# Driverless carrier for assembly lines

**Who and why**
- Plants that build up powertrain modules on a moving line. They order from our catalogue and want to re-route a line without digging in a conveyor.
- The product is a floor vehicle (AGV) with a fixture table, on which workers assemble while it creeps from station to station.

**Targets**
- Payload 500 kg; speed 0.02 to 0.5 m/s.
- At most 1.65 m long, 0.95 m wide and 550 kg empty.
- Table at least 1.25 × 0.7 m, its face 650 to 850 mm above the floor.
- Drives ahead and astern, turns on the spot, and shifts sideways into a station at 0.03 m/s or more.
- Slopes to 2 %; dips and ridges to 5 mm.
- Stops from 0.5 m/s within 0.2 m on the level, fully laden, when power fails.
- One 8-hour shift per charge.
- One person can take out the battery or the electrics within 30 minutes, with the workpiece on.

**Surroundings**
- Indoors, dry, with grinding dust; people work on all sides.
- ISO 3691-4 applies. An emergency stop is within reach from either side.

**Must fit**
- Magnetic guide tape and RFID tags in the floor.
- Charging dock on the vehicle's right (left and right are as seen from the front): two sprung brushes, one above the other, 19 mm apart, centred 287 mm above the floor. The vehicle drives along them.
- The module: two upright 18 mm pins, 604 mm apart lengthwise and 17 mm across. Their seats and four rests are 182 mm above the table; one more rest is at 110 mm.

**Business**
- 80 vehicles a year; build cost under €18,000.
- We are a sheet-metal and machine shop. There is no budget for dies or moulds, and nothing as long as the table fits our mill.

## Design

## What the floor and the load ask for

I plan with 460 kg of vehicle, so 960 kg laden, or 9.4 kN. Rolling resistance at 3 % takes 280 N, a 2 % slope 190 N, and a gentle start of 0.1 m/s² another 100 N: 570 N of pull in all. That is modest. The harder demands are going sideways, keeping grip over a 5 mm dip, and stopping without power.

## Two small bogies that steer themselves

One fixed pair of driven wheels in the middle is cheapest, but it can't move sideways. Two steered drive units can, yet each needs a second motor and gearbox of another kind, and a gear to turn it. I take two bogies, 750 mm apart on the centre line, each with two driven wheels on a 260 mm track. A difference in wheel speed turns the bogie on a crossed roller ring, so the four drive motors also do the steering. It is four motors either way, but here all are of one kind and no steering gear is needed; the cost aim decides for that. Each swivel turns ±92° between jacketed stops, and a geared absolute encoder reads its angle.

## Casters carry, springs give grip

If the drive wheels were fixed at the casters' height, a dip would leave them hanging. So four bought 100 mm casters, rated 300 kg each, carry the payload, and springs press the bogies down.

Each bogie hangs on an arm hinged 200 mm from its swivel. Two springs of 862 N act 155 mm from the hinge: 2 × 862 × 155 / 200 = 1.34 kN at the wheels. With about 0.35 kN of own weight, each wheel bears 840 N, laden or empty. The arm swings ±2.7°, or ±9 mm at the swivel. A lengthwise rocker shaft in the yoke gives another ±3°, so both wheels of a bogie bear alike.

The hinge lies only 52 mm above the floor. A newton of pull then shifts 52 / 200 = 0.26 N of wheel load. At 30 Nm a wheel, a bogie pulls 800 N and may lose 208 N of its 1,680 N. At a friction of 0.6 its wheels still hold 33 Nm each, so I limit the drives to 30 Nm.

## Fitting the gearmotor beside the other wheel

The slope and start need 570 / 4 × 0.075 = 11 Nm a wheel. A 400 W, 48 V servo gives 1.27 Nm; through a 15:1 planetary gearbox and a 2:1 spur stage that is 38 Nm, about 34 after losses. At 3,000 rpm the vehicle would do 0.79 m/s.

The motor reaches across to the opposite wheel, so its axis must clear that tyre: 75 mm of wheel and 30 mm of motor need more than 105 mm. I set 110 mm. A direct 2:1 pair at that distance needs a gear about 150 mm across, as large as the wheel, and its case would hit the floor. An idler solves it: 44, 22 and 22 teeth of module 2. At the limit the teeth carry 15 Nm / 22 mm = 680 N. They are case-hardened 16MnCr5 and run in grease in a milled aluminium case with a shaft seal, which keeps the dust out.

The wheel turns on two 6204 bearings placed evenly about the tyre's middle. If half the laden vehicle comes to stand on one bogie, the axle sees 2.35 kN × 58 mm at the side plate, or 93 MPa.

## A chassis of two tall plates

A tube frame would need separate bearing blocks for the hinge shafts. Instead, two 6 mm steel plates stand 400 mm apart inside, with the bogies between them. They take the shafts directly, in holes reamed in line after welding. Their windows let the battery and the electrics out sideways. Decks, end walls and bent cheeks complete the two pedestals.

At 80 vehicles a year without dies, chassis and covers are nearly all laser-cut S235, bent where needed, welded and powder coated. The nose, the tail and two side boxes are separate welded covers that slide on. Wide washers over 9 mm holes take up their welding error.

## The table

Two cross beams 980 mm apart carry a welded frame with side tubes of 50 × 80 × 3 mm. Even with all the payload and the plate at mid-span, each side tube takes 2.8 kN × 980 / 4 = 690 Nm, or 43 MPa, and sags 0.4 mm.

The plate is 1,400 × 800 × 25 mm. In steel it would weigh 220 kg and take the vehicle to about 600 kg, over the limit; aluminium 6061 weighs 75 kg. It is too long for the mill, so it stays a flat plate with all its holes made in one jig. It rests on steel pads, and two dowels place it. Turned posts on pilots carry the module's pins and rests.

## Power, safety and leads

A 48 V, 60 Ah battery holds 2.9 kWh, an average of 360 W over eight hours. The 24 V circuits take about 90 W of that. The battery rides on a drawer out to the right. The electrics sit above it on one aluminium tray that slides out to either side after five plugs are pulled.

Six leads from each bogie pass through the hollow swivel and hang in 600 mm loops, which spread the 92° of turn to about 155° a metre.

Laser scanners look out of slots in nose and tail. A stop button sits in each side tube of the table and stands 23 mm beyond the table's edge. Its nut and lead pass through a 40 mm hole in the tube's inner wall, at mid-height, where bending hardly strains it; the lead ends in a plug, so that the table still comes off. Nothing watches the flanks, so the safety controller cuts the speed as the swivels turn. Beyond 14° it allows 0.035 m/s in a sideways shift, with both bogies running alike, and 0.024 m/s in a turn. Even so, the drives could crush someone against a station with 1.6 kN, so both flanks need pressure-sensitive edges at table and base that stop the vehicle; they must fit in the 106 mm of width left beside table and hood and clear the dock's brushes. These edges and the new casters named in the check are still to be designed, and both hold up the release. On the right flank the charging contacts lie sunk in a block, with the band in front of and behind them kept clear for the brushes.

## Order of assembly and service

The chassis is welded, reamed and coated, then gets its casters. Each bogie is built on the bench with its yoke and arm, lifted in without springs, and pinned by its cross shaft. The springs drop in from above and two long bolts draw each down. Covers, harness, tray and battery follow, then upper frame, table and posts. For service, the waist covers come off while the table stays on.

## Check against the brief

- **Payload 500 kg:** met on an even floor, with 1.5 kN on a caster on average, and about 2.0 kN on the rear right one when all seven seats bear alike. Missed over dips: the casters are unsprung, and if only one diagonal bears, each of the two takes 3.0 kN, or 309 kg against 300, and one takes more with the load off centre. How far the frame's twist relieves them is to be tested. The casters need a higher rating all the same, to be worked out for the worst load off centre; a larger mounting plate would change the decks.
- **Speed:** met; 0.5 m/s is 64 rpm of 100. Smooth creep at 0.02 m/s is to be tested, and so is holding the swivels within 2.5° at full speed, as the speed steps ask.
- **Size:** met; 1,486 mm over the eye bolts, 867 mm from reader hood to right stop button.
- **Table:** met; 1.4 × 0.8 m at 740 mm.
- **Mass:** my first estimate was 400 kg, but the tally of pieces comes to about 460 kg, which the loads above use. Met on that estimate; to be weighed.
- **Ahead, astern and sideways:** met; a scanner looks out at each end, and sideways it does 0.035 m/s.
- **Turning on the spot:** met. At the 0.035 m/s of a sideways shift the table's front corner would move sideways at 0.035 × 725 / 375 = 0.068 m/s, and I allow 0.05 on unwatched flanks. So a turn gets 0.024 m/s on the bogies, which makes 0.046 at the corner. The same ratio holds in curves, so the other steps are 0.5 m/s up to 2.5° of swivel, 0.2 up to 7° and 0.1 up to 14°; the corner then stays below 0.048 m/s.
- **Slope:** met; 11 Nm needed, 30 available.
- **Dips and ridges:** met for the drive wheels at one dip or ridge at a time, also with the bogies turned across: 5 mm tilts the arm 1.4° and leaves the rocker 1.6°, or 7 mm over the track, and in a dip the eased springs still leave about 760 N on a wheel. Missed for the casters at a sharp 5 mm ridge taken at creep speed: two of them need 2 × 1.5 kN × 0.48 = 1.44 kN, with rolling resistance about 1.7 kN, and the drives are limited to 1.6 kN. Rounded ridges are to be tested. For sharp ones the new casters also need larger wheels, to be sized for the heavier rear pair. Where the casters stand now, these would strike the turning bogies, so they must move toward nose and tail under longer base covers, and the decks must rise without the scanners, which have to stay low enough to see a person lying on the floor.
- **Stop without power:** the brakes give about 20 Nm a wheel, 1,070 N in all, so 0.11 m once they have closed. That leaves about 0.17 s for them to close after the power fails, a time still to be had from the motor's maker. If they keep to it, met by calculation down to a friction of 0.35; to be tested.
- **Shift:** to be tested. After the 24 V circuits, 270 W remain for driving.
- **Service in 30 minutes:** to be timed; the battery weighs 33 kg, so one person needs a lifting aid for it.
- **Dust:** to be tested; gears and swivel are sealed, and the door's vents have a felt filter, but the rear cover's slots have none and must get one before release.
- **ISO 3691-4:** missed as long as the flanks have no pressure-sensitive edges; the rest is to be assessed. There is a stop button on each side, 665 mm above the floor and at most 0.8 m from either end of the table: reach to be tested. On the control panel and the rear cross beam they would be only about 380 and 565 mm up, below the usual 600 mm.
- **Tape, tags, dock and module:** dock and module met by layout, with contacts 19 mm apart and 287 mm up, 18 mm pins 604 and 17 mm apart, their seats and four rests at 182 mm and one rest at 110 mm; dock contact to be tested. The guide sensors ride 22 mm and the tag reader 49 mm above the floor; whether they read tape and tags from there has to be checked against their ranges.
- **Build cost:** not costed, so the €18,000 isn't shown; parts and hours must be priced before release, with the edges and new casters. Self-steering bogies, bought drive parts and die-free sheet work serve it.

One more trade-off: the wheel gear's threads are plugged during hardening to keep them soft, so the first lot needs a hardness check.

design.py (build123d, millimetres) builds the pieces and their assembly, and ends with product, the parts list, where each made piece names the folder of its shop programs. Part 1 of 5:

FILE: design.py
"""Assembly line carrier AGV: a fixture table on two swivelling differential bogies and four casters.

x runs across the vehicle, y from nose to tail, z up from the floor.
"""
import math

from build123d import *


def tan(angle):
    return math.tan(math.radians(angle))


def polar(radius, angle):
    return radius * math.cos(math.radians(angle)), radius * math.sin(math.radians(angle))


def bolt_circle(diameter, count, start=0):
    return [polar(diameter / 2, start + 360 * k / count) for k in range(count)]


def corners(x, y):
    return [(x, y), (-x, y), (-x, -y), (x, -y)]


def moved(points, to):
    return [(x + to[0], y + to[1]) for x, y in points]


def both(points):
    """The right half of an outline or pattern, followed by its left half."""
    return [*points, *[(-x, y) for x, y in points[::-1] if x]]


CLEAR = {3: 3.4, 4: 4.5, 5: 5.5, 6: 6.6, 8: 9, 10: 11}  # clearance holes, ISO 273
COUNTERSINK = 2.24  # head over thread diameter, ISO 10642
SEAM, COVER_GAP = 0.5, 2.5  # gap between a cover and what it meets; between a welded cover and the welded chassis
COAT_ROOM = 0.4  # room for the powder on both faces, where one bent piece goes over or into another
LEAD_IN = 0.5  # chamfer at the mouth of a seat
EDGE_BREAK = 0.3  # chamfer on the cut edges that a hand meets, made at the bench on pieces too large to tumble
TIGHT = 0.03  # a pressed pin's interference
GROMMET_D, SPLIT_GROMMET_D, RUBBER_GRIP = 10, 20, 0.5
WELD_NUTS = {4: (9, 3.5, 6), 5: (10, 4, 7), 6: (11, 5, 8)}  # flats, height, hole: DIN 929
WELD_HOLE = {d: sizes[2] for d, sizes in WELD_NUTS.items()}
RIVET_HOLE, CLINCH_HOLE, STANDOFF_D = {4: 6, 8: 11}, 5.4, 4.2

# ---- Bodies and pedestals
FRONT_Y0, FRONT_Y1 = -460, -195  # front pedestal
REAR_Y0, REAR_Y1 = 220, 400  # rear pedestal
PEDESTAL_X, KNEE_Z, LEAN = 335, 312, 30
CHEEK_T, CHEEK_SLOPE = 2, 250
BASE_X, BASE_Z0, BASE_Z1, SHELL_T, CORNER_R = 372, 32, 250, 3, 32
SHOULDER_Z = BASE_Z1 - SHELL_T
NOSE_Y, NOSE_ANGLE = -633, 14
SLOT_Z0, SLOT_Z1, SLOT_END_Y = 170, 200, -495  # scanner slot
SLOT_Z, SLOT_H = (SLOT_Z0 + SLOT_Z1) / 2, SLOT_Z1 - SLOT_Z0
BAND_T, BAND_H = 4, 45
SKIRT_T, SKIRT_Z0, SKIRT_Z1, SKIRT_SCREW_Z = 3, 10, 70, 54
BOX_Y0, BOX_Y1 = 150, 274  # side boxes
TAIL_Y0, TAIL_Y1, TAIL_ANGLE, TAIL_SLOT_START = 277, 680, 17, 180
HOOD_Y0, HOOD_Y1, HOOD_X, HOOD_LIP_X, HOOD_TOP, HOOD_T = -515, -390, -436, -388, 198, 2
HOOD_NOTCH = (7, 13)  # at the root of the hood's ends, above the band
HOOD_FLOOR_Z, HOOD_FLOOR_T, READER_X, READER_PITCH, READER_LEAD_Z = 80, 4, -400, 50, 156
READER_HOLE, READER_WINDOW, READER_GROMMET_Y = 22, (-460, -407, 95, 180), -478  # the reader's lead is threaded on the bench, plug first
COIL_X, COIL_Y, COIL_Z, COIL_R, COIL_PITCH, COIL_TURNS = -250, -525, 155, 13, 8, 7.5  # 610 mm of that lead lie coiled on the front deck
READER_SOCKET, M12_HOLE, LEAD_PLUG_END = (COIL_X, COIL_Z + COIL_R), 12.5, 46  # in the portal's open face
SIGHT_Y, SIGHT_LENGTH, SIGHT_PITCH = -585, 60, 14  # two slots to sight the guide line

# ---- Chassis
SPINE_X, SPINE_T, SPINE_END, ROOF_Z = 200, 6, 510, 440
WAIST_X = SPINE_X + SPINE_T
KEEL_Z, WING_Z, DECK_Z, DECK_T, TOP_Z, TOP_T = 32, 35, 130, 10, 520, 10
DECK_TOP, FRAME_Z = DECK_Z + DECK_T, TOP_Z + TOP_T
PORTAL_T, WING_T, ROOF_T, DECK_INSET = 6, 4, 3, 8
SILL_Z0, SILL_Z1, DOORWAY_Z, DOORWAY_RIM, TONGUE_Z = 234, 262, 490, 20, 442
LEDGE_W, LEDGE_T, LEDGE_LENGTH, LEDGE_CHAMFER, LEDGE_SCREW_X = 30, 8, 260, 12, 357
SHOULDER_HOLE, M5_WASHER_T = 9, 2  # wide washers cover 2 mm of play each way
LEDGE_X, LEDGE_Z = PEDESTAL_X - CHEEK_T, SHOULDER_Z - LEDGE_T
LEDGE_HOLES = (-85, -30, 30, 85)
LEDGE_Y = (FRONT_Y1 - WING_T - LEDGE_LENGTH / 2, 292)
BAY_Y, BAY_W, BAY_Z0, BAY_Z1, BAY_T, BAY_WALL_Z = 10, 263.4, 54, 315, 3, 112  # battery bay, inside
BAY_Y0, BAY_Y1 = BAY_Y - BAY_W / 2, BAY_Y + BAY_W / 2
CABINET_Y0, CABINET_Y1, CABINET_Z, BULKHEAD_T, BULKHEAD_FLANGE = -177, 150, 340, 2, 24  # the closed room of the electrics, above the battery
CABINET_WINDOW = (CABINET_Y0 + BULKHEAD_T, CABINET_Y1, CABINET_Z - 6, 505)
SPINE_WINDOWS = [(-430, -225, 356, 490), (245, 375, 356, 480), (-410, -230, 180, 300), (260, 370, 180, 300)]
HATCH_X, HATCH_Y0, HATCH_Y1 = 143, -410, 384
COVER_T = 2
BAY_COVER = [(-132, 34), (143, 34), (143, 316), (168, 316), (168, 515), (-193, 515), (-193, 316), (-132, 316)]
BAY_COVER_SCREWS = [(y, z) for y in (-100, 116) for z in (43, 324)] + [(y, z) for y in (-185, 160) for z in (360, 490)]
REAR_COVER_X, REAR_COVER_Z, REAR_COVER_LEG = WAIST_X + COAT_ROOM + COVER_T, (253, 438), 34
REAR_COVER_SCREWS = [(495, 275), (495, 415)]
LID_W, LID_PITCH, LID_GRIP, LID_HOLES = 314, 272, 12, corners(150, 100)
LID_Y = [(HATCH_Y0 + HATCH_Y1) / 2 + k * LID_PITCH for k in (-1, 0, 1)]
LID_SCREWS = [p for y in LID_Y for p in moved(LID_HOLES, (0, y))]
TABLE_SOCKET, FRONT_STOP_SOCKET, STOP_SOCKET = (-80, -437), (100, -437), (-120, 58)  # two in the top plate, and one down the roof's slope
GIRDER_MIDDLE, GIRDER_SCREW_X, GIRDER_PITCH = 15, 183, 350
GIRDER_SCREW_Y = [GIRDER_MIDDLE + k * GIRDER_PITCH for k in (-1, 0, 1)]
SCANNER_Y, SCANNER_SCREWS = (-578, 630), corners(26, 20)
LEAD_HOLE_X, LEAD_HOLE_Z = 250, 165  # the scanners' leads through portal and rear wing
STRAP = (120, 600)

# ---- Running gear
BOGIE_Y, BOGIE_ROOM = (-350, 400), 192
CASTER_X, CASTER_Y = 265, (-465, 435)
CASTER_D, CASTER_TRAIL, CASTER_HOLES = 100, 30, corners(40, 30)  # standard plate 100 x 85, holes 80 x 60
WHEEL_D, WHEEL_W, TRACK, HUB_D, RIM_D, RIM_T = 150, 50, 260, 110, 114, 3
AXLE_Z, WHEEL_X = WHEEL_D / 2, (TRACK - WHEEL_W) / 2
MODULE, GEAR_TEETH, PINION_TEETH, BACKLASH, GEARBOX_RATIO = 2, 44, 22, 0.12, 15  # an idler like the pinion lies between the two
IDLER_CENTRES = MODULE * (GEAR_TEETH + PINION_TEETH) / 2
CENTRES, MOTOR_ANGLE = IDLER_CENTRES + MODULE * PINION_TEETH, 50
MOTOR_Y, MOTOR_Z = polar(CENTRES, MOTOR_ANGLE)[0], AXLE_Z + polar(CENTRES, MOTOR_ANGLE)[1]
SIDE_X, SIDE_T, GEAR_X, GEAR_W = 62, 10, 75.5, 16
SIDE_MID, CASE_X = SIDE_X + SIDE_T / 2, SIDE_X + SIDE_T
BEARING_BORE, BEARING_D, BEARING_W, SPACER_W, GEAR_SPIGOT = 20, 47, 14, 14, 4  # 6204-2RS
BEARING_X = (WHEEL_X + GEAR_SPIGOT, WHEEL_X + GEAR_SPIGOT + BEARING_W + SPACER_W)
BEARING_END, AXLE_D, AXLE_SEAT = BEARING_X[1] + BEARING_W, 30, 25
AXLE_END = BEARING_END - 1  # short, so that the end washer clamps the inner rings
HUB_SEAT_D, JOURNAL_D = BEARING_D - 0.02, BEARING_BORE - 0.01  # N7 in the turning hub, g6 on the fixed axle
GEAR_SCREWS = bolt_circle(62, 4, 45)
GEARBOX_LENGTH, GEARBOX_SPIGOT, GEARBOX_SHAFT, GEARBOX_SCREWS = 84, 40, 14, bolt_circle(52, 4, 45)  # 60 mm planetary, key DIN 6885 5 x 5
PINION_Z0, PINION_Z1, KEY_W = 5, 30, 5
MOTOR_SPIGOT, MOTOR_SCREWS = 50, bolt_circle(70, 4, 45)  # 60 mm servo flange
MOTOR_PLUGS = {"power": (-10, 37, -43), "encoder": (10, 37, -103)}
CASE_H, CASE_DEPTH, CASE_WALL, CASE_ROOM = 30, 20.5, 5, (48, 31.5)  # its room's radii round wheel gear and pinion
CASE_SCREWS, CASE_DOWEL, CASE_NIPPLE = [(6, -58), (112, -42), (104, 43), (-36, 46)], (-56, 18), (82, 24)  # along and across the line of centres
CASE_LUG_R, CASE_COUNTERBORE, CASE_SCREW_SEAT, CASE_DOWEL_D = 8, 10, 22, 6
CASE_SLOT_W, CASE_SLOT_PLAY, CASE_SLOT_DEPTH = CASE_DOWEL_D + 0.05, 0.5, 10  # the dowel's slot, and its play each way toward the idler's pin
PINION_POCKET, POCKET_DEPTH = 52, 27
SEAL_BORE, SEAL_D, SEAL_W, SEAL_LIP_D = 75, 90, 8, 80  # shaft seal DIN 3760
IDLER_PIN_D, IDLER_PIN_LENGTH, IDLER_W, NEEDLE_D, NEEDLE_W, THRUST_T = 16, 36, 18, 22, 16, 1  # needle bearing HK 1616
END_Y, END_T, END_SCREW_Z = 102, 10, (58, 79, 100)
GUIDE_Z, GUIDE_SCREW_X, GUIDE_PLUG_X = 37, 45, 25
ROCK_Z, ROCK = 104, 3  # the bogie rocks about a lengthwise shaft, so that both wheels bear alike
SHAFT_D, BUSH_D, BUSH_LENGTH, BUSH_FLANGE = 20, 25, 15, 2.5
SHAFT_GROUND, SHAFT_SPARE, SHAFT_THREAD = SHAFT_D - 0.06, 4, 14  # a shaft is held at one end only, and its other end stands proud
FLAG_T, FLAG_SHAFT_SCREWS, FLAG_SCREWS = 3, both([(4.5, 0)]), both([(9, 30)])
YOKE_GAP, SHIM_D, SHIM_T = 2.5, 28, 1.2  # a leg that is bent a degree off takes 1.8 mm of the gap; shims fill the rest, but for 0.1
CROWN_Z, CROWN_T, CROWN_X, CROWN_BEND, CROWN_TAPER_Z, EYE_R = 206, 10, 74, 15, 145, 22  # the yoke that the bogie rocks in
CROWN_Y = END_Y + END_T + BUSH_FLANGE + YOKE_GAP
HORN_Z = ROCK_Z + (CROWN_Z - ROCK_Z - polar(CASE_X, ROCK)[1]) / polar(1, ROCK)[0]  # a side plate's top meets the yoke at the end of the rock
SETTING_HOLE, SETTING_D = (50, -72), 8  # a pin through arm and yoke sets straight ahead, where the encoder is preset to the middle of its turn
HUB_PILOT, HUB_BORE, HUB_FLANGE_T = 50, 40, 6
INSERT_Z, INSERT_T, INSERT_GRIP = CROWN_Z + 10, 10, 2.5
HUB_CABLES = {"power": (7, -10, 5), "encoder": (5, 1, 13), "guide": (5, 10, 7)}  # diameter and place, for each half of a bogie
RING_BORE, RING_D, RING_W, RING_RECESS = 55, 120, 15, 2  # crossed roller ring
RING_Z, RING_SEAT = CROWN_Z + CROWN_T + HUB_FLANGE_T, RING_D + 0.04
INNER_SCREWS, OUTER_SCREWS = bolt_circle(65, 8, 22.5), bolt_circle(105, 8, 22.5)
ARM_Z, ARM_T, ARM_HOLE = RING_Z + RING_W - RING_RECESS, 12, 92
ARM_TOP = ARM_Z + ARM_T
HINGE_Y, HINGE_Z, ARM_SWING, ARM_PLAY = 200, 52, 2.7, 1  # hinged low, so that driving and braking hardly change the wheels' load
ARM_CHEEK_X, ARM_CHEEK_T, ARM_CHEEK_Y = 182, 8, (70, 215)
PIVOT_D, PIVOT_WALL, PIVOT_X, BUSH_SEAT = 32, 5, SPINE_X - ARM_PLAY - BUSH_FLANGE, 20
SPRING_X, SPRING_Y, SPRING_D, SPRING_WIRE, SPRING_COILS, SPRING_FITTED, SPRING_FREE = 95, 45, 45, 6, 8, 85, 116  # 27.8 N/mm and 862 N, which puts 840 N on a wheel
SPRING_ADJUST, ADJUSTER_LENGTH, ADJUSTER_DEPTH = 5, 40, 14  # each way: 730 to 950 N on a wheel; at 840 the casters of the empty vehicle keep 1.1 kN
SPRING_PLACES, SPRING_HOLE, SPRING_PLATE_T, SPRING_PLATE_SCREWS = both([(SPRING_X, SPRING_Y)]), 52, 8, both([(36, 0)])
SEAT_T, SEAT_H = 5, 30
UPPER_SEAT_Z = ARM_TOP + SPRING_FITTED + 2 * SEAT_T
BRIDGE_TOP, BRIDGE_T = UPPER_SEAT_Z + SPRING_ADJUST, 15
BRIDGE_Z = BRIDGE_TOP - BRIDGE_T
ROD_Y, ROD_LENGTH, ROD_SLOT_W, LIFTING_NUT_D, LIFTING_NUT_H = -70, 140, 14, 26, 16  # lifting screw; in use its nut is flush with its end
LIFTING_NUT_Z = HINGE_Z + (BRIDGE_TOP - HINGE_Z + polar(HINGE_Y - ROD_Y + LIFTING_NUT_D / 2, ARM_SWING)[1]) / polar(1, ARM_SWING)[0]
BUMP_NUT_H, M12_NUT_H = 12, 10.8
BUMP_REACH = HINGE_Y - ROD_Y + math.sqrt(LIFTING_NUT_D ** 2 - ROD_SLOT_W ** 2) / 2  # the bump nut's flange meets the bridge at the edges of the rod's slot
BUMP_NUT_Z = HINGE_Z + (BRIDGE_Z - HINGE_Z - polar(BUMP_REACH, ARM_SWING)[1]) / polar(1, ARM_SWING)[0]
STOP_R, STOP_D, BUFFER_D, SWIVEL = 80, 12, 20, 92
BUFFER_ANGLE = SWIVEL + 2 * math.degrees(math.asin((STOP_D + BUFFER_D) / 4 / STOP_R))
BUFFERS = [polar(STOP_R, 90 + s * BUFFER_ANGLE) for s in (1, -1)]
SENSOR_MODULE, SENSOR_TEETH, SENSOR_PINION_TEETH, SENSOR_GEAR_W, SENSOR_GEAR_Z = 1, 80, 44, 8, ARM_TOP + 9  # the encoder stays within one turn
ENCODER_Y, ENCODER_Z, ENCODER_SHAFT, ENCODER_FOOT_X = SENSOR_MODULE * (SENSOR_TEETH + SENSOR_PINION_TEETH) / 2, SENSOR_GEAR_Z + 26, 6, 44
ENCODER_SCREWS, ENCODER_SPIGOT, ENCODER_FLAT = bolt_circle(28, 2), 15, 2.5
BRACKET_DOWELS, SMALL_PIN_D = [(s * ENCODER_FOOT_X, s * 12) for s in (1, -1)], 4

# ---- Door
DOOR_T, DOOR_X, DOOR_Z0, DOOR_KNEE, DOOR_Z1 = 2, 322, 257, 325, 515
DOOR_Y = FRONT_Y0 - DOOR_T
VENT_D, VENT_PITCH, VENT_COLUMNS, VENT_ROWS, VENT_Z = 5, 16, 25, 8, 295
DOOR_HOLE, DOOR_HOLE_D = (312, 277), 4
DOOR_HINGE_X, DOOR_HINGE_OFFSET, LEAF_PITCH = 171, 7, 40
DOOR_AXIS = (0, DOOR_Y - DOOR_HINGE_OFFSET, DOOR_Z0)
LEAF_X = [x + s * LEAF_PITCH / 2 for x in (DOOR_HINGE_X, -DOOR_HINGE_X) for s in (1, -1)]
DECK_LEAF_Y, DOOR_LEAF_Z = DOOR_AXIS[1] - 24, DOOR_AXIS[2] + 7
LOCK_Z, LOCK_D, KNOB_Z = 416, 16, 488
FILTER_SCREWS, FILTER_BOLTS = both([(221, 278), (221, 428)]), both([(172, 463)])
MAT_T, FILTER_T, FILTER_RING = 2, 3, 48
DOOR_SLIT = (326, 252, 287)  # notch in the portal beside the door
M4_WASHER_T, M6_WASHER_T = 1, 1.6

# ---- Controls; the second size of a place runs up the slope from the knee
PANEL_Y, PANEL_S, PANEL_W, PANEL_H, PANEL_T = -320, 112, 190, 194, 2
PANEL_SCREWS = corners(88, 90)
SCREEN_S, SCREEN_W, SCREEN_H, SCREEN_SCREWS = 28, 140, 96, corners(75, 44)
BUTTON_S, BUTTON_X, BUTTON_HOLE = -57, (-51, 51), 22.5  # 22 mm holes, IEC 60947-5-1
REAR_Y, REAR_PANEL_W, REAR_PANEL_SCREWS = (REAR_Y0 + REAR_Y1) / 2, 160, corners(73, 90)
SWITCH_PANEL = {"Panel fuse": (35, 50), "Release button": (-35, 50), "Charge socket": (44, -35)}  # on the left
ISOLATOR, ISOLATOR_SCREWS = (-24, -35), bolt_circle(68, 2)
CHARGE_Z, CHARGE_H, CHARGE_T, CHARGE_SCREWS, CHARGE_STUDS = 287, 32, 18, both([(60, 0)]), both([(25, 0)])
PUSH_X, PUSH_Z, PUSH_SIZE, PUSH_WALL, PUSH_SCREW_X = (209, 382), 347, 50, 3, (235, 290)
ANTENNA_X, ANTENNA_Y, ANTENNA_LEAD_Z = -385, -440, 212

# ---- Electrics
TRAY_X, TRAY_Y, TRAY_T, TRAY_RIM = WAIST_X, (CABINET_Y0 + 4, CABINET_Y1 - 2), 3, 28
TRAY_TOP = CABINET_Z + TRAY_T
TRAY_SCREWS = [(y, CABINET_Z + 19) for y in (-70, 60)]  # through each battery cover into the tray's rim
ENTRY_X, ENTRY_Z, ENTRY_PITCH, ENTRY_WAYS = 105, 484, 15, 9  # every lead to the tray passes a connector: two in each bulkhead, and the battery's
BATTERY_PLUG_X, BATTERY_PLUG_Y, BATTERY_LEAD_Y = 183, 45, -45  # its plug and its terminal box, from the middle of the bay
BATTERY_WAYS = {"minus": -1, "data": 0, "plus": 1}
CONNECTORS = {  # the plug's length, width and grip; the sheet that the socket sits in; the socket's screws; the ways
    "Tray": (138, 20, 24, BULKHEAD_T, both([(80, 0)]), [((k - (ENTRY_WAYS - 1) / 2) * ENTRY_PITCH, 0) for k in range(ENTRY_WAYS)]),
    "Battery": (16, 50, 45, TRAY_T, [(0, 40), (0, -40)], [(0, k * ENTRY_PITCH) for k in BATTERY_WAYS.values()])}
SOCKET_DEPTH, SOCKET_EAR, PLUG_NOSE, PLUG_PLAY = 26, 6, 12, 0.1
LATCH_W, LATCH_T, LATCH_OUT, LATCH_REACH, BARB = 14, 1.5, 3, 10, 0.6
DRIVE_X, DRIVE_Y, DRIVE_SCREWS, DRIVE_H = -8, (-115, 89), corners(80, 30), 46
DRIVE_PLUGS = {"power 1": (-55, -28), "encoder 1": (-25, -28), "encoder 2": (25, -28), "power 2": (55, -28), "24 V": (-50, 0), "speed": (-25, 0), "brakes": (25, 0),
               "plus": (55, 28), "minus": (30, 28), "bus in": (0, 28), "bus out": (-25, 28), "torque off": (-50, 28)}
RAIL_X, RAIL_Y, RAIL_LENGTH, RAIL_SCREW_Y, DEVICE_H = -146, -10, 290, 125, 90  # 35 mm rail, IEC 60715
SAFETY_PLUGS = ("front scanner", "front stop", "reset", "front speed", "front torque off", "board", "supply", "brakes", "contactor 1", "contactor 2", "precharge",
                "rear stop", "release", "charger", "rear scanner", "rear speed", "rear torque off")
DEVICES = {  # place along the rail, width, plugs
    "Radio": (-137, 30, {"antenna": (-25, 0), "board": (25, 0)}),
    "Safety controller": (-87, 68, dict(zip(SAFETY_PLUGS, [(x, y) for y in (-20, 0, 20) for x in range(-35, 36, 14)]))),
    "Brake relay": (-43, 18, {"coil": (-33, 0), "in": (-11, 0), "front": (11, 0), "rear": (33, 0)}),
    "Distributor": (-15, 36, {"supply": (-32, 2), "safety": (-15, -9), "brakes": (-11, 9), "front": (11, -9), "board": (32, 0), "rear": (11, 9)}),
    "Converter": (24, 40, {"24 V": (-32, 0), "plus": (0, 0), "minus": (30, 0)}),
    "Fuse terminal": (54, 18, {"out": (-15, 0), "in": (25, 0)}),
    "Terminal block": (82, 36, {"converter": (-32, 0), "charge": (-15, -9), "battery": (-4, 8), "front": (15, -9), "rear": (32, 4)}),
    "Precharge unit": (116, 30, {"coil": (-30, -6), "in": (0, -6), "out": (30, -6)})}
SWITCHGEAR_X, SWITCHGEAR_SCREWS, STUD_Y = 124, both([(34, 0)]), 14
SWITCHGEAR = {  # piece, place along the tray
    "contactor 2": ("Contactor", -125), "charge fuse": ("Fuse holder", -69), "contactor 1": ("Contactor", -13), "charge": ("Charge contactor", 43), "main fuse": ("Fuse holder", 99)}
SWITCHGEAR_SIZES = {  # diameter, height, studs and plugs
    "Fuse holder": (48, 40, {"in": (0, -STUD_Y), "out": (0, STUD_Y)}),
    "Contactor": (52, 70, {"in": (0, STUD_Y), "out": (0, -STUD_Y), "coil": (-17, 0)}),
    "Charge contactor": (52, 70, {"plus in": (-STUD_Y, STUD_Y), "plus out": (-STUD_Y, -STUD_Y), "minus in": (STUD_Y, STUD_Y), "minus out": (STUD_Y, -STUD_Y), "coil": (0, 0)})}
SLIDE_W, SLIDE_H, SLIDE_WEB, SLIDE_Z, SLIDE_SCREW_X = 12.7 + COAT_ROOM, 45.7, 1.5, 83, (-150, 0, 150)  # telescopic slide of the usual half inch, which fills a side space of 12.7 to 13.5
DRAWER_X, DRAWER_W, DRAWER_T, DRAWER_TOP, DRAWER_WALL_Z = 195, BAY_W - 2 * SLIDE_W, 2, 64, 104
BATTERY_X, BATTERY_L, BATTERY_H, BATTERY_LEAD_Z, BATTERY_LOOP_Z = 170, 220, 245, 216, 230
BATTERY_SCREWS = [(184, 60), (184, -90), (-184, -90), (-184, 90)]  # one is offset, so that the battery fits one way only
BOARD_Y, BOARD_W, BOARD_H, BOARD_T, STANDOFF, BOARD_PLUG_H = -13, 180, 90, 1.6, 10, 10
BOARD_HOLES = [(x, y) for x in (-85, 0, 85) for y in (-40, 40)]
BOARD_PLUGS = {  # place and turn
    **{name: (x, -36, 0) for name, x in zip(("radio", "reader", "front guide 2", "front angle", "front guide 1", "drives", "screen", "start"), (-70, -53, -36, -17, 13, 28, 45, 67))},
    **{name: (x, 36, 180) for name, x in zip(("supply", "safety", "rear guide 1", "rear angle", "rear guide 2", "battery", "charge"), (-71, -54, -36, -17, 17, 36, 62))},
    "table": (-82, -14, 270), "sounder": (-82, 14, 270), "selector": (82, -16, 90)}
SOUNDER_Z, SOUNDER_D, SOUNDER_SCREWS = 425, 40, both([(27, 0)])

# ---- Upper frame and table
BEAM_X, BEAM_W, BEAM_CHAMFER, BEAM_PITCH, BEAM_H, BEAM_T, BEAM_TOP_T = 395, 150, 28, 980, 70, 4, 5
BEAM_Y = (GIRDER_MIDDLE - BEAM_PITCH / 2, GIRDER_MIDDLE + BEAM_PITCH / 2)
GIRDER_X, GIRDER_W, GIRDER_WALL = 220, 120, 3
GIRDER_LENGTH = BEAM_PITCH + BEAM_W - 2 * BEAM_T
TABLE_Z = FRAME_Z + BEAM_H + BEAM_TOP_T
TABLE_X, TABLE_Y, TUBE_W, TUBE_H, TUBE_WALL, CROSS_H, CAP_T = 334, 686, 50, 80, 3, 90, 12
SKID_W, SKID_H, SKID_WALL = 60, 20, 4  # the rail under each side
SKID_X, SKID_SCREW_Y, SKID_BUSH_D = TABLE_X + SKID_W / 2, 35, 16
SKID_BUSHES = [(0, y + s * SKID_SCREW_Y) for y in BEAM_Y for s in (1, -1)]
TABLE_TOP, TUBE_X = TABLE_Z + SKID_H + TUBE_H, TABLE_X + TUBE_W / 2
STOP_Y, STOP_Z, STOP_WAY = -100, TABLE_TOP - TUBE_H / 2, 40  # a stop button in each side tube; its nut and lead pass through the inner wall
CROSS_Y = TABLE_Y + CAP_T - 1 - TUBE_W / 2
EYE_Z, JUNCTION_Z, JUNCTION_SCREW_X, GROMMET_X = 680, 671, 26, 138
PAD_Y, PAD_L, PAD_T, PAD_PITCH, DOWEL_D = (-600, -200, 200, 600), 90, 10, 44, 16
MIDDLE_PAD_L = 300
PLATE_W, PLATE_L, PLATE_T, PLATE_CHAMFER = 800, 1400, 25, 20
PLATE_Z = TABLE_TOP + PAD_T
PLATE_TOP = PLATE_Z + PLATE_T
PLATE_SCREWS = [(s * TUBE_X, y + s * PAD_PITCH / 2) for s in (1, -1) for y in PAD_Y]
PLATE_DOWELS = [(TUBE_X, PAD_Y[0] - PAD_PITCH / 2), (-TUBE_X, PAD_Y[-1] + PAD_PITCH / 2)]
DOWEL_HOLES = (DOWEL_D + 0.03, DOWEL_D + 0.5)  # one locates the plate, the other only clocks it

# ---- Fixture
FEET = {"Small foot": (64, 12, 22, 6), "Large foot": (115, 20, 42, 8)}  # side, thickness, half pitch, thread
PILOT_D, PILOT_DEPTH = 16, 10
PIN_D, PIN_LENGTH, PIN_HOLE, TIP_THREAD = 10, 16, 22, 20
PIN_SHANK = PIN_D + TIGHT
COLUMNS = {  # diameter, height over the foot, foot, places
    "Clip column": (30, 138, "Small foot", [(-192, -511)]),
    "Vee column": (35, 226, "Small foot", [(20, -492)]),
    "Rest column": (30, 170, "Small foot", [(-279, -211), (-204, 145), (-118, 360), (53, 565)]),
    "Pin column": (35, 162, "Large foot", [(267, -166), (284, 438)]),
    "Stub column": (60, 90, "Large foot", [(196, -439)])}
SQUARE_POST, SQUARE_SIZE, SQUARE_H = (-291, -420), 35, 203
TIP_W, TIP_T, TIP_FLOOR, TIP_COUNTERBORE = 36, 24, 10, 13
CLIP_TIP_H, VEE_TIP_H, FORK_TIP_H = 74, 38, 68
COLLAR_D, COLLAR_BORE, COLLAR_H = 55, 35.1, 100
LEG_D, LEG_WALL, LEG_H, REST_T = 20, 4, 95, 12
WIDE_REST, WIDE_LEGS, NARROW_REST, NARROW_LEGS = (96, -160), corners(48, 48), (164, 74), both([(21, 0)])
PROBE, REST_BUTTON = (65, -367), (-378, -420)
PIN_HEAD_D, PIN_HEAD_H, FORK_HOLES, FORK_HOLE_D = 40, 35, both([(11, 11)]), 4


# ================================================================ Modelling aids

def holes(diameter, points):
    """Round holes in the sketch that is being built."""
    with Locations(*points):
        Circle(diameter / 2, mode=Mode.SUBTRACT)


def window(x0, x1, y0, y1, radius=0, mode=Mode.SUBTRACT):
    """A rectangle between limits in the sketch that is being built."""
    with Locations(((x0 + x1) / 2, (y0 + y1) / 2)):
        if radius:
            RectangleRounded(abs(x1 - x0), abs(y1 - y0), radius, mode=mode)
        else:
            Rectangle(abs(x1 - x0), abs(y1 - y0), mode=mode)


def outline(points, mode=Mode.ADD):
    """A polygon in the sketch that is being built, drawn anticlockwise."""
    area = sum(a[0] * b[1] - b[0] * a[1] for a, b in zip(points, [*points[1:], points[0]]))
    Polygon(*(points if area > 0 else points[::-1]), align=None, mode=mode)


def round_off(sketch, points, radius):
    """Fillets the sketch's corners at these points."""
    fillet([sketch.vertices().sort_by_distance((*p, 0))[0] for p in points], radius)


def block(x0, x1, y0, y1, z0, z1, mode=Mode.ADD):
    """A box between limits in the part that is being built."""
    with Locations(((x0 + x1) / 2, (y0 + y1) / 2, (z0 + z1) / 2)):
        Box(abs(x1 - x0), abs(y1 - y0), abs(z1 - z0), mode=mode)


def boss(diameter, z0, z1, points=((0, 0),), plane=Plane.XY, mode=Mode.ADD):
    """Cylinders along the plane's normal in the part that is being built."""
    with Locations(*[plane.location * Pos(x, y, (z0 + z1) / 2) for x, y in points]):
        Cylinder(diameter / 2, abs(z1 - z0), mode=mode)


def bore(diameter, z0, z1, points=((0, 0),), plane=Plane.XY):
    boss(diameter, z0, z1, points, plane, Mode.SUBTRACT)


def lead_in(part, z, *diameters):
    """Chamfers the mouths of the seats of these diameters in the face at z."""
    mouths = part.edges().filter_by(GeomType.CIRCLE).filter_by_position(Axis.Z, z, z)
    chamfer([edge for edge in mouths if round(2 * edge.radius, 2) in diameters], LEAD_IN)


def cut_edges(sheet, thickness, z0=-math.inf, z1=math.inf):
    """The edges between these heights where a sheet's two sides meet its cut faces, but for those of round holes."""
    normals = {}
    for face in sheet.faces():
        for edge in face.edges():
            normals.setdefault(edge, []).append(face.normal_at(edge @ 0.5))
    square = [edge for edge, ways in normals.items() if abs(ways[0].dot(ways[-1])) < 0.01 and not edge.is_closed and abs(edge.length - thickness) > 0.01]
    return ShapeList(square).filter_by_position(Axis.Z, z0 - 0.01, z1 + 0.01)


def hexagon(flats):
    with BuildSketch() as sketch:
        RegularPolygon(flats / 2, 6, major_radius=False)
    return sketch.sketch


def shifted(line, distance):
    """The polyline moved to its left."""
    ways = [(Vector(*b) - Vector(*a)).normalized() for a, b in zip(line, line[1:])]
    lefts = [Vector(-w.Y, w.X) for w in (ways[0], *ways, ways[-1])]
    moved = [Vector(*p) + (a + b) * (distance / (1 + a.dot(b))) for p, a, b in zip(line, lefts, lefts[1:])]
    return [(p.X, p.Y) for p in moved]


def folded(line, thickness, radius, plane=Plane.XY):
    """Section of a sheet that lies left of the polyline and is bent at each corner with this inner radius."""
    back = shifted(line, thickness)
    with BuildSketch(plane) as section:
        outline([*line, *back[::-1]])
        for a, b, c, behind in zip(line, line[1:], line[2:], back[1:]):
            turns_left = (b[0] - a[0]) * (c[1] - b[1]) > (b[1] - a[1]) * (c[0] - b[0])
            round_off(section, [b], radius + thickness * turns_left)
            round_off(section, [behind], radius + thickness * (not turns_left))
    return section.sketch


def tube(width, height, wall, plane):
    with BuildSketch(plane) as section:
        RectangleRounded(width, height, 1.5 * wall)
        RectangleRounded(width - 2 * wall, height - 2 * wall, wall / 2, mode=Mode.SUBTRACT)
    return section.sketch


def contour(steps):
    """Corners (radius, z) of a turned piece from its steps (diameter, z) or (diameter, z, chamfer)."""
    points = [Vector(s[0] / 2, s[1]) for s in steps]
    out = []
    for k, step in enumerate(steps):
        sides = (points[k - 1], points[(k + 1) % len(points)])
        out += [points[k] + (p - points[k]).normalized() * step[2] for p in sides] if len(step) > 2 else [points[k]]
    return [(p.X, p.Y) for p in out]


def half_section(steps):
    with BuildSketch(Plane.XZ) as section:
        outline(contour(steps))
    return section.sketch


def ring(inside, outside, z0, z1, edge=0.3):
    """Steps of a plain ring with broken edges."""
    return [(inside, z0, edge), (outside, z0, edge), (outside, z1, edge), (inside, z1, edge)]


def tangents(circles):
    """The straight runs (from, to) of a line drawn tight round these circles (centre, radius), which are listed anticlockwise."""
    runs = []
    for (a, r), (b, s) in zip(circles, [*circles[1:], circles[0]]):
        out = math.degrees(math.atan2(b[1] - a[1], b[0] - a[0]) - math.acos((r - s) / math.dist(a, b)))
        runs.append((*moved([polar(r, out)], a), *moved([polar(s, out)], b)))
    return runs


def wrapped(circles):
    """What that line shuts in."""
    runs = tangents(circles)
    with BuildSketch() as plan:
        with BuildLine():
            for (start, end), (onward, _) in zip(runs, [*runs[1:], runs[0]]):
                Line(start, end)
                TangentArc(end, onward, tangent=Vector(*end) - Vector(*start))
        make_face()
    return plan.sketch


def eyed(corners_above, centre, radius):
    """Two corners, the left one first, and the points where lines from them touch an eye below."""
    runs = tangents([(corners_above[1], 0), (corners_above[0], 0), (centre, radius)])
    return [*runs[1], *runs[2]]


def toothed(module, teeth, z, inside):
    """The rim of a spur gear with 20 degree involute teeth, one of them on the x axis."""
    pitch = module * teeth / 2
    base, root, tip = polar(pitch, 20)[0], pitch - 1.25 * module, pitch + module
    involute = lambda r: math.degrees(math.tan(a := math.acos(min(base / r, 1))) - a)
    half = lambda r: 90 / teeth - math.degrees(BACKLASH / 2 / pitch) + involute(pitch) - involute(r)
    flanks = [[polar(r, 360 * k / teeth + s * half(r)) for r in (root, pitch, tip)[::-s]] for k in range(teeth) for s in (-1, 1)]
    edges = [edge for a, b in zip(flanks, [*flanks[1:], flanks[0]]) for edge in (Edge.make_three_point_arc(*a), Edge.make_line(a[-1], b[0]))]
    with BuildSketch(Plane.XY.offset(z)) as gear:
        add(Face(Wire(edges), [Wire.make_circle(inside / 2)]))
    return gear.sketch


def facing(origin, normal, x=None):
    """A place whose z axis is the normal."""
    return Location(Plane(origin, x_dir=x, z_dir=normal))


def lean_x(z):
    """Half the width of a pedestal inside its cheeks."""
    return PEDESTAL_X - (z - KNEE_Z) * tan(LEAN) - CHEEK_T / polar(1, LEAN)[0]


def on_slope(y, s, side=1):
    """A place on a pedestal's sloping side, s up from the knee."""
    rise, inward = polar(s, LEAN)
    out, up = polar(1, LEAN)
    return facing((side * (PEDESTAL_X - inward), y, KNEE_Z + rise), (side * out, 0, up), (0, side, 0))


def on_wall(line, leg, along):
    """A place on the outside of a base wall at the height of the skirt's screws."""
    a, way = Vector(*line[leg]), (Vector(*line[leg + 1]) - Vector(*line[leg])).normalized()
    return facing(a + way * along + Vector(0, 0, SKIRT_SCREW_Z), (way.Y, -way.X, 0), way)


def drill_at(places, diameter, depth=10):
    """Holes through a wall at these places, in the part that is being built."""
    with Locations(*places):
        Cylinder(diameter / 2, 2 * depth, mode=Mode.SUBTRACT)


# Plans of the base walls, anticlockwise along their outer faces
NOSE_CORNER_Y = NOSE_Y + BASE_X * tan(NOSE_ANGLE)
TAIL_X = BASE_X - (TAIL_Y1 - REAR_Y1) * tan(TAIL_ANGLE)
NOSE_LINE = both([(BASE_X, FRONT_Y1), (BASE_X, NOSE_CORNER_Y), (0, NOSE_Y)])[::-1]
TAIL_LINE = both([(BASE_X, TAIL_Y0), (BASE_X, REAR_Y1), (TAIL_X, TAIL_Y1)])
BOX_LINE = [(WAIST_X + COVER_GAP, BOX_Y0), (BASE_X, BOX_Y0), (BASE_X, BOX_Y1)]
FACET = BASE_X / polar(1, NOSE_ANGLE)[0]
NOSE_SCREWS = [on_wall(NOSE_LINE, *p) for p in ((0, 60), (1, FACET - 305), (1, FACET - 110), (2, 110), (2, 305), (3, FRONT_Y1 - NOSE_CORNER_Y - 60))]
TAIL_FLANK = (TAIL_Y1 - REAR_Y1) / polar(1, TAIL_ANGLE)[0]
TAIL_SEAM, = moved([polar(TAIL_SLOT_START, 90 + TAIL_ANGLE)], TAIL_LINE[1])
TAIL_SLOT_ENDS = [Pos(0, 0, SLOT_Z - SKIRT_SCREW_Z) * on_wall(TAIL_LINE, *p) for p in ((1, TAIL_SLOT_START), (3, TAIL_FLANK - TAIL_SLOT_START))]
TAIL_SCREWS = [on_wall(TAIL_LINE, *p) for p in ((0, 35), (2, TAIL_X - 200), (2, TAIL_X + 200), (4, REAR_Y1 - TAIL_Y0 - 35))]
BOX_SCREWS = [on_wall(BOX_LINE, 0, 50), on_wall(BOX_LINE, 1, 90)]
SHOULDER_SCREWS = [(LEDGE_SCREW_X, y + h) for y in LEDGE_Y for h in LEDGE_HOLES]
KNEE = (LEDGE_X, KNEE_Z - CHEEK_T * tan(LEAN / 2))
WING_EDGE = [KNEE, (lean_x(TOP_Z), TOP_Z)]
HOOD_Y = (HOOD_Y0 + HOOD_Y1) / 2
READER_SCREWS = [(READER_X, HOOD_Y + s * READER_PITCH / 2) for s in (1, -1)]
READER_LEAD = (-392, HOOD_Y)
NOSE_GROMMETS = [(ANTENNA_Y, ANTENNA_LEAD_Z), (READER_GROMMET_Y, READER_LEAD_Z)]


# ================================================================ Chassis, welded

def make_spine(as_cut=False):
    """One of the two side plates of the chassis; its x is the vehicle's y, its y the height."""
    y0, y1 = FRONT_Y0 + PORTAL_T, FRONT_Y1 - WING_T
    shafts = [(BOGIE_Y[0] + HINGE_Y, HINGE_Z), (BOGIE_Y[1] - HINGE_Y, HINGE_Z)]
    with BuildPart() as spine:
        with BuildSketch():
            outline([(y0, DECK_TOP), (y1, DECK_TOP), (y1, KEEL_Z), (REAR_Y0, KEEL_Z), (REAR_Y0, DECK_TOP), (SPINE_END, DECK_TOP), (SPINE_END, ROOF_Z), (REAR_Y1, TOP_Z), (y0, TOP_Z)])
            window(BAY_Y0, BAY_Y1, BAY_Z0, BAY_Z1, BAY_T)
            window(*CABINET_WINDOW, 6)
            for limits in SPINE_WINDOWS:
                window(*limits, 15)
            holes(SHAFT_D, shafts)
            holes(5, BAY_COVER_SCREWS + REAR_COVER_SCREWS + [p for shaft in shafts for p in moved(FLAG_SCREWS, shaft)])
        extrude(amount=SPINE_T)
        if not as_cut:
            chamfer(cut_edges(spine, SPINE_T), EDGE_BREAK)
    return spine.part


def caster_holes(y):
    return both([(CASTER_X + u, y + v) for u, v in CASTER_HOLES])


def make_front_deck():
    """Carries the front casters and the scanner, and is open for the bogie."""
    y1, edge = FRONT_Y1 - WING_T, shifted(NOSE_LINE, DECK_INSET)[1:-1]
    with BuildPart() as deck:
        with BuildSketch() as plan:
            outline([(edge[0][0], y1), *edge, (edge[-1][0], y1)])
            round_off(plan, edge, CORNER_R - DECK_INSET)
            window(-SPINE_X, SPINE_X, FRONT_Y0 + 10, 0)
            holes(2 * BOGIE_ROOM, [(0, BOGIE_Y[0])])
            holes(8, caster_holes(CASTER_Y[0]))
            holes(CLEAR[5], moved(SCANNER_SCREWS, (0, SCANNER_Y[0])))
        extrude(amount=DECK_T)
    return deck.part


def make_rear_deck():
    edge = shifted(TAIL_LINE, DECK_INSET)[1:-1]
    with BuildPart() as deck:
        with BuildSketch() as plan:
            outline([(edge[0][0], REAR_Y0), *edge, (edge[-1][0], REAR_Y0)])
            round_off(plan, edge, CORNER_R - DECK_INSET)
            window(-SPINE_X, SPINE_X, 0, SPINE_END - 10)
            holes(2 * BOGIE_ROOM, [(0, BOGIE_Y[1])])
            holes(8, caster_holes(CASTER_Y[1]))
            holes(CLEAR[5], moved(SCANNER_SCREWS, (0, SCANNER_Y[1])))
            holes(6, [STRAP])
        extrude(amount=DECK_T)
    return deck.part


def make_portal():
    """The front wall of the pedestal, with the doorway above and an arch for the bogie below."""
    x1, low = LEDGE_X + LEDGE_W, DOOR_AXIS[2] - 8
    doorway = [(25, TONGUE_Z), (25, DOORWAY_Z), (lean_x(DOORWAY_Z) - DOORWAY_RIM, DOORWAY_Z), (lean_x(DOOR_KNEE) - DOORWAY_RIM, DOOR_KNEE), (lean_x(DOOR_KNEE) - DOORWAY_RIM, SILL_Z1)]
    with BuildPart() as portal:
        with BuildSketch() as face:
            outline(both([(SPINE_X, SILL_Z0), (SPINE_X, DECK_TOP), (x1, DECK_TOP), (x1, LEDGE_Z), (LEDGE_X, LEDGE_Z), *WING_EDGE]))
            round_off(face, both([KNEE]), 2 * CHEEK_T)
            outline(both(doorway), Mode.SUBTRACT)
            round_off(face, both(doorway), 6)
            for x in (DOOR_HINGE_X, -DOOR_HINGE_X):
                window(x - 33, x + 33, low, SILL_Z1 + 10, 3)
            window(DOOR_SLIT[0], x1, *DOOR_SLIT[1:])
            holes(16, [(0, KNOB_Z)])
            holes(SPLIT_GROMMET_D, [(LEAD_HOLE_X, LEAD_HOLE_Z)])
            holes(M12_HOLE, [READER_SOCKET])
        extrude(amount=PORTAL_T)
    return portal.part


def make_front_wing(as_cut=False):
    """The rear wall of the front base and pedestal, on one side."""
    x1 = BASE_X - SHELL_T - COVER_GAP
    with BuildPart() as wing:
        with BuildSketch() as face:
            outline([(WAIST_X, WING_Z), (x1, WING_Z), (x1, SHOULDER_Z), (LEDGE_X, SHOULDER_Z), *WING_EDGE, (WAIST_X, TOP_Z)])
            round_off(face, [KNEE], 2 * CHEEK_T)
        extrude(amount=WING_T)
        if not as_cut:
            chamfer(cut_edges(wing, WING_T), EDGE_BREAK)
    return wing.part


def make_rear_wing(push_arm=False):
    """An end wall of the rear pedestal, on one side."""
    x1 = LEDGE_X + LEDGE_W
    with BuildPart() as wing:
        with BuildSketch() as face:
            outline([(WAIST_X, DECK_TOP), (x1, DECK_TOP), (x1, LEDGE_Z), (LEDGE_X, LEDGE_Z), *WING_EDGE, (WAIST_X, TOP_Z)])
            round_off(face, [KNEE], 2 * CHEEK_T)
            holes(CLEAR[8] if push_arm else SPLIT_GROMMET_D, [(x, PUSH_Z) for x in PUSH_SCREW_X])  # the push arm's screws, or the way for them and their driver
            if not push_arm:
                holes(SPLIT_GROMMET_D, [(LEAD_HOLE_X, LEAD_HOLE_Z)])
        extrude(amount=WING_T)
    return wing.part


def make_arm_wing():
    return make_rear_wing(push_arm=True)

def make_top_plate():
    with BuildPart() as plate:
        with BuildSketch():
            window(-WAIST_X, WAIST_X, FRONT_Y0, REAR_Y1, mode=Mode.ADD)
            window(-HATCH_X, HATCH_X, HATCH_Y0, HATCH_Y1, 10)
            holes(10, both([(GIRDER_SCREW_X, y) for y in GIRDER_SCREW_Y]))
            holes(4, LID_SCREWS)
            holes(M12_HOLE, [TABLE_SOCKET, FRONT_STOP_SOCKET])
        extrude(amount=TOP_T)
    return plate.part


def make_roof(as_cut=False):
    with BuildPart() as roof:
        with BuildSketch():
            window(-WAIST_X, WAIST_X, 0, math.hypot(SPINE_END - REAR_Y1, TOP_Z - ROOF_Z), mode=Mode.ADD)
            holes(M12_HOLE, [STOP_SOCKET])
        extrude(amount=ROOF_T)
        if not as_cut:
            chamfer(cut_edges(roof, ROOF_T), EDGE_BREAK)
    return roof.part


def make_bridge():
    """The springs of a bogie go in through it, and bear on plates screwed to it; the origin is on the swivel axis."""
    with BuildPart() as bridge:
        with BuildSketch():
            outline(both([(22, ROD_Y - 32), (55, -45), (SPINE_X, -35), (SPINE_X, 90)]))
            SlotOverall(104, 66, mode=Mode.SUBTRACT)  # cable way
            with Locations((0, ROD_Y)):
                SlotOverall(44, ROD_SLOT_W, rotation=90, mode=Mode.SUBTRACT)
            holes(SPRING_HOLE, SPRING_PLACES)
            holes(8, [p for spring in SPRING_PLACES for p in moved(SPRING_PLATE_SCREWS, spring)])
        extrude(amount=BRIDGE_T)
    return bridge.part


def socket_size(kind):
    length, width, *_ = CONNECTORS[kind]
    return length + 2, width + 4 * LATCH_OUT


def socket_opening(kind, at):
    """The shapes of a socket's window and screw holes, in the sketch that is being built."""
    length, width = socket_size(kind)
    with Locations(at):
        RectangleRounded(length + SEAM, width + SEAM, 3)
        with Locations(*CONNECTORS[kind][4]):
            Circle(CLEAR[4] / 2)


def make_bulkhead(sounder=False):
    """An end wall of the electrics' room, whose inner face is y = 0; the drive tray slides in on its flange, and its tab reaches up to the lid."""
    with BuildPart() as wall:
        extrude(folded([(BULKHEAD_FLANGE, CABINET_Z), (0, CABINET_Z), (0, FRAME_Z)], BULKHEAD_T, BULKHEAD_T, Plane.YZ), amount=SPINE_X, both=True)
        with BuildSketch(Plane.XZ):
            for s in (1, -1):
                window(s * (HATCH_X - 1), s * SPINE_X, TOP_Z, FRAME_Z, mode=Mode.ADD)
                socket_opening("Tray", (s * ENTRY_X, ENTRY_Z))
        extrude(amount=BULKHEAD_T, mode=Mode.SUBTRACT)
        if sounder:
            bore(WELD_HOLE[4], 0, BULKHEAD_T, moved(SOUNDER_SCREWS, (0, SOUNDER_Z)), Plane.XZ)
    return wall.part


def make_front_bulkhead():
    return make_bulkhead(sounder=True)


def make_battery_tray():
    """Ties the spines together, and carries the battery's slides."""
    y0, y1, z0 = BAY_Y0 - BAY_T, BAY_Y1 + BAY_T, BAY_Z0 - BAY_T
    with BuildPart() as tray:
        extrude(folded([(y0, BAY_WALL_Z), (y0, z0), (y1, z0), (y1, BAY_WALL_Z)], BAY_T, BAY_T, Plane.YZ), amount=SPINE_X, both=True)
        bore(WELD_HOLE[4], -y1, -y0, [(x, SLIDE_Z) for x in SLIDE_SCREW_X], Plane.XZ)
    return tray.part


def make_ledge():
    """The base covers are screwed to it."""
    with BuildPart() as ledge:
        with BuildSketch() as plan:
            Rectangle(LEDGE_W, LEDGE_LENGTH)
            chamfer(plan.vertices().group_by(Axis.X)[-1], LEDGE_CHAMFER)
            holes(5, [(LEDGE_SCREW_X - LEDGE_X - LEDGE_W / 2, y) for y in LEDGE_HOLES])
        extrude(amount=LEDGE_T)
    return ledge.part


def cheek_section(y, side):
    rise, inward = polar(CHEEK_SLOPE, LEAN)
    line = [(side * x, z) for x, z in ((PEDESTAL_X, SHOULDER_Z), (PEDESTAL_X, KNEE_Z), (PEDESTAL_X - inward, KNEE_Z + rise))]
    return folded(line[::side], CHEEK_T, CHEEK_T, Plane.XZ.offset(-y))


def make_panel_cheek():
    """The right side of the front pedestal, open for the control panel."""
    panel = on_slope(PANEL_Y, PANEL_S)
    with BuildPart() as cheek:
        extrude(cheek_section(FRONT_Y1, 1), amount=FRONT_Y1 - FRONT_Y0)
        with BuildSketch(Plane(panel)):
            RectangleRounded(PANEL_W - 26, PANEL_H - 26, 5)
        extrude(amount=-CHEEK_T, mode=Mode.SUBTRACT)
        drill_at([panel * Pos(*p) for p in PANEL_SCREWS], WELD_HOLE[4])
    return cheek.part


def make_plain_cheek():
    with BuildPart() as cheek:
        extrude(cheek_section(FRONT_Y1, -1), amount=FRONT_Y1 - FRONT_Y0)
    return cheek.part


def make_charge_cheek():
    """Either side of the rear pedestal, open for a panel; the right one carries the charging plate, the left one a buffer."""
    panel = on_slope(REAR_Y, PANEL_S)
    with BuildPart() as cheek:
        extrude(cheek_section(REAR_Y1, 1), amount=REAR_Y1 - REAR_Y0)
        with BuildSketch(Plane(panel)):
            RectangleRounded(REAR_PANEL_W - 26, PANEL_H - 26, 5)
        extrude(amount=-CHEEK_T, mode=Mode.SUBTRACT)
        drill_at([panel * Pos(*p) for p in REAR_PANEL_SCREWS], WELD_HOLE[4])
        bore(WELD_HOLE[5], LEDGE_X, PEDESTAL_X, moved(CHARGE_SCREWS, (REAR_Y, CHARGE_Z)), Plane.YZ)
        bore(15, LEDGE_X, PEDESTAL_X, moved(CHARGE_STUDS, (REAR_Y, CHARGE_Z)), Plane.YZ)
    return cheek.part


# ================================================================ Base covers

def wall_section(line):
    return folded(line, SHELL_T, CORNER_R - SHELL_T, Plane.XY.offset(BASE_Z0))


def band(line, screws, left=False, as_cut=False):
    """The rubbing band round the foot of a wall; the short ones are drawn as cut, and tumbled."""
    with BuildPart() as strip:
        extrude(folded(shifted(line, -BAND_T), BAND_T, CORNER_R, Plane.XY.offset(BASE_Z0)), amount=BAND_H)
        if not as_cut:
            chamfer(cut_edges(strip, BAND_T), EDGE_BREAK)
        drill_at(screws, CLEAR[5])
        if left:
            mirror(about=Plane.YZ, mode=Mode.REPLACE)
    return strip.part


def skirt(line, screws, left=False):
    """The rubber strip that hangs inside the foot of a wall."""
    with BuildPart() as strip:
        extrude(folded(shifted(line, SHELL_T), SKIRT_T, CORNER_R - SHELL_T - SKIRT_T, Plane.XY.offset(SKIRT_Z0)), amount=SKIRT_Z1 - SKIRT_Z0)
        drill_at(screws, CLEAR[5])
        if left:
            mirror(about=Plane.YZ, mode=Mode.REPLACE)
    return strip.part


def make_nose_wall(as_cut=False):
    """The right side and the nose, with the scanner's slot open at its left end."""
    with BuildPart() as wall:
        extrude(wall_section([(-BASE_X, SLOT_END_Y), *NOSE_LINE[1:]]), amount=SHOULDER_Z - BASE_Z0)
        block(-BASE_X, 0, NOSE_Y, SLOT_END_Y, SLOT_Z0, SLOT_Z1, Mode.SUBTRACT)
        block(0, BASE_X, NOSE_Y, SLOT_END_Y - SLOT_H / 2, SLOT_Z0, SLOT_Z1, Mode.SUBTRACT)
        bore(SLOT_H, BASE_X - SHELL_T, BASE_X, [(SLOT_END_Y - SLOT_H / 2, SLOT_Z)], Plane.YZ)
        drill_at(NOSE_SCREWS[1:], CLEAR[5])
        if not as_cut:
            chamfer(cut_edges(wall, SHELL_T, z1=SHOULDER_Z - SHELL_T), EDGE_BREAK)
    return wall.part


def make_nose_side(as_cut=False):
    """The left side, behind the hood"""
    with BuildPart() as side:
        with BuildSketch(Plane.YZ.offset(-BASE_X)):
            window(SLOT_END_Y, FRONT_Y1, BASE_Z0, SHOULDER_Z, mode=Mode.ADD)
            window(*READER_WINDOW, 8)
            holes(SPLIT_GROMMET_D, NOSE_GROMMETS)
        extrude(amount=SHELL_T)
        drill_at(NOSE_SCREWS[:1], CLEAR[5])
        if not as_cut:
            chamfer(cut_edges(side, SHELL_T, z1=SHOULDER_Z - SHELL_T), EDGE_BREAK)
    return side.part


def make_nose_deck(as_cut=False):
    with BuildPart() as deck:
        with BuildSketch() as plan:
            outline(NOSE_LINE)
            round_off(plan, NOSE_LINE[1:-1], CORNER_R)
            window(-PEDESTAL_X - COVER_GAP, PEDESTAL_X + COVER_GAP, FRONT_Y0 - COVER_GAP, 0)
            holes(SHOULDER_HOLE, both(SHOULDER_SCREWS[:4]))
            holes(WELD_HOLE[4], [(x, DECK_LEAF_Y) for x in LEAF_X])
            with Locations(*both([(SIGHT_PITCH / 2, SIGHT_Y)])):
                SlotOverall(SIGHT_LENGTH, SHELL_T, rotation=90, mode=Mode.SUBTRACT)
        extrude(amount=SHELL_T)
        if not as_cut:
            chamfer(cut_edges(deck, SHELL_T, z0=SHELL_T), EDGE_BREAK)
    return deck.part


def make_nose_band(as_cut=False):
    return band(NOSE_LINE, NOSE_SCREWS, as_cut=as_cut)


def make_nose_skirt():
    y = FRONT_Y1 - 2 * WING_T
    return skirt([(-BASE_X, y), *NOSE_LINE[1:-1], (BASE_X, y)], NOSE_SCREWS)


HOOD_LINE = [(-BASE_X, HOOD_TOP), (HOOD_LIP_X, HOOD_TOP), (HOOD_X, BASE_Z0 + BAND_H), (HOOD_X, BASE_Z0)]


def make_hood():
    """The sloping cover of the tag reader."""
    with BuildPart() as hood:
        extrude(folded(HOOD_LINE, HOOD_T, HOOD_T, Plane.XZ.offset(-HOOD_Y1 + SHELL_T)), amount=HOOD_Y1 - HOOD_Y0 - 2 * SHELL_T)
    return hood.part


def make_hood_end():
    x, z = -BASE_X - BAND_T, BASE_Z0 + BAND_H
    with BuildPart() as end:
        with BuildSketch() as face:
            outline([*HOOD_LINE, (x, BASE_Z0), (x, z), (-BASE_X, z)])
            round_off(face, HOOD_LINE[1:3], 2 * HOOD_T)
            window(-BASE_X - HOOD_NOTCH[0], -BASE_X, z, z + HOOD_NOTCH[1])
        extrude(amount=SHELL_T)
    return end.part


def make_hood_floor():
    """The reader hangs under it"""
    with BuildPart() as floor:
        with BuildSketch():
            window(HOOD_X + 7, -BASE_X, HOOD_Y0 + SHELL_T, HOOD_Y1 - SHELL_T, mode=Mode.ADD)
            holes(4, READER_SCREWS)
            holes(READER_HOLE, [READER_LEAD])
        extrude(amount=HOOD_FLOOR_T)
    return floor.part


def make_hood_band():
    x0, x1, y0, y1 = HOOD_X - 2 * BAND_T, -BASE_X - BAND_T, HOOD_Y0 - BAND_T, HOOD_Y1 + BAND_T
    with BuildPart() as strip:
        extrude(folded([(x1, y1), (x0, y1), (x0, y0), (x1, y0)], BAND_T, BAND_T, Plane.XY.offset(BASE_Z0)), amount=BAND_H)
    return strip.part


def make_box_wall(left=False):
    with BuildPart() as wall:
        extrude(wall_section(BOX_LINE), amount=SHOULDER_Z - BASE_Z0)
        drill_at(BOX_SCREWS, CLEAR[5])
        if left:
            mirror(about=Plane.YZ, mode=Mode.REPLACE)
    return wall.part


def make_left_box_wall():
    return make_box_wall(left=True)


def make_box_band():
    return band(BOX_LINE, BOX_SCREWS, as_cut=True)


def make_left_box_band():
    return band(BOX_LINE, BOX_SCREWS, left=True, as_cut=True)


def make_box_skirt():
    return skirt(BOX_LINE, BOX_SCREWS)


def make_left_box_skirt():
    return skirt(BOX_LINE, BOX_SCREWS, left=True)


def make_box_deck():
    x, y = PEDESTAL_X + COVER_GAP, REAR_Y0 - COVER_GAP
    with BuildPart() as deck:
        with BuildSketch() as plan:
            outline([*BOX_LINE, (x, BOX_Y1), (x, y), (BOX_LINE[0][0], y)])
            round_off(plan, [BOX_LINE[1]], CORNER_R)
            holes(SHOULDER_HOLE, SHOULDER_SCREWS[4:6])
        extrude(amount=SHELL_T)
    return deck.part


def tail_wall(line, as_cut=False):
    """A length of the tail's wall, with its share of the rear scanner's slot."""
    outside, inside = (tuple(point(TAIL_SLOT_ENDS[0], SLOT_H / 2, 0, depth)[:2]) for depth in (10, -10))
    with BuildPart() as wall:
        extrude(wall_section(line), amount=SHOULDER_Z - BASE_Z0)
        with BuildSketch(Plane.XY.offset(SLOT_Z0)):
            outline(both([inside, outside, (BASE_X, TAIL_Y1 + 10)]))
        extrude(amount=SLOT_H, mode=Mode.SUBTRACT)
        for end, aft in zip(TAIL_SLOT_ENDS, (1, -1)):
            with BuildSketch(Plane(end)):
                SlotCenterPoint((aft * SLOT_H / 2, 0), (0, 0), SLOT_H)
            extrude(amount=10, both=True, mode=Mode.SUBTRACT)
        drill_at(TAIL_SCREWS, CLEAR[5])
        if not as_cut:
            chamfer(cut_edges(wall, SHELL_T, z1=SHOULDER_Z - SHELL_T), EDGE_BREAK)
    return wall.part


def make_tail_wall(as_cut=False):
    """The left side and the tail, with the slot open at its right end for bending"""
    return tail_wall([TAIL_SEAM, *TAIL_LINE[2:]], as_cut)


def make_tail_side(as_cut=False):
    """The right side, butt-welded to the wall, where it closes the slot."""
    return tail_wall([*TAIL_LINE[:2], TAIL_SEAM], as_cut)
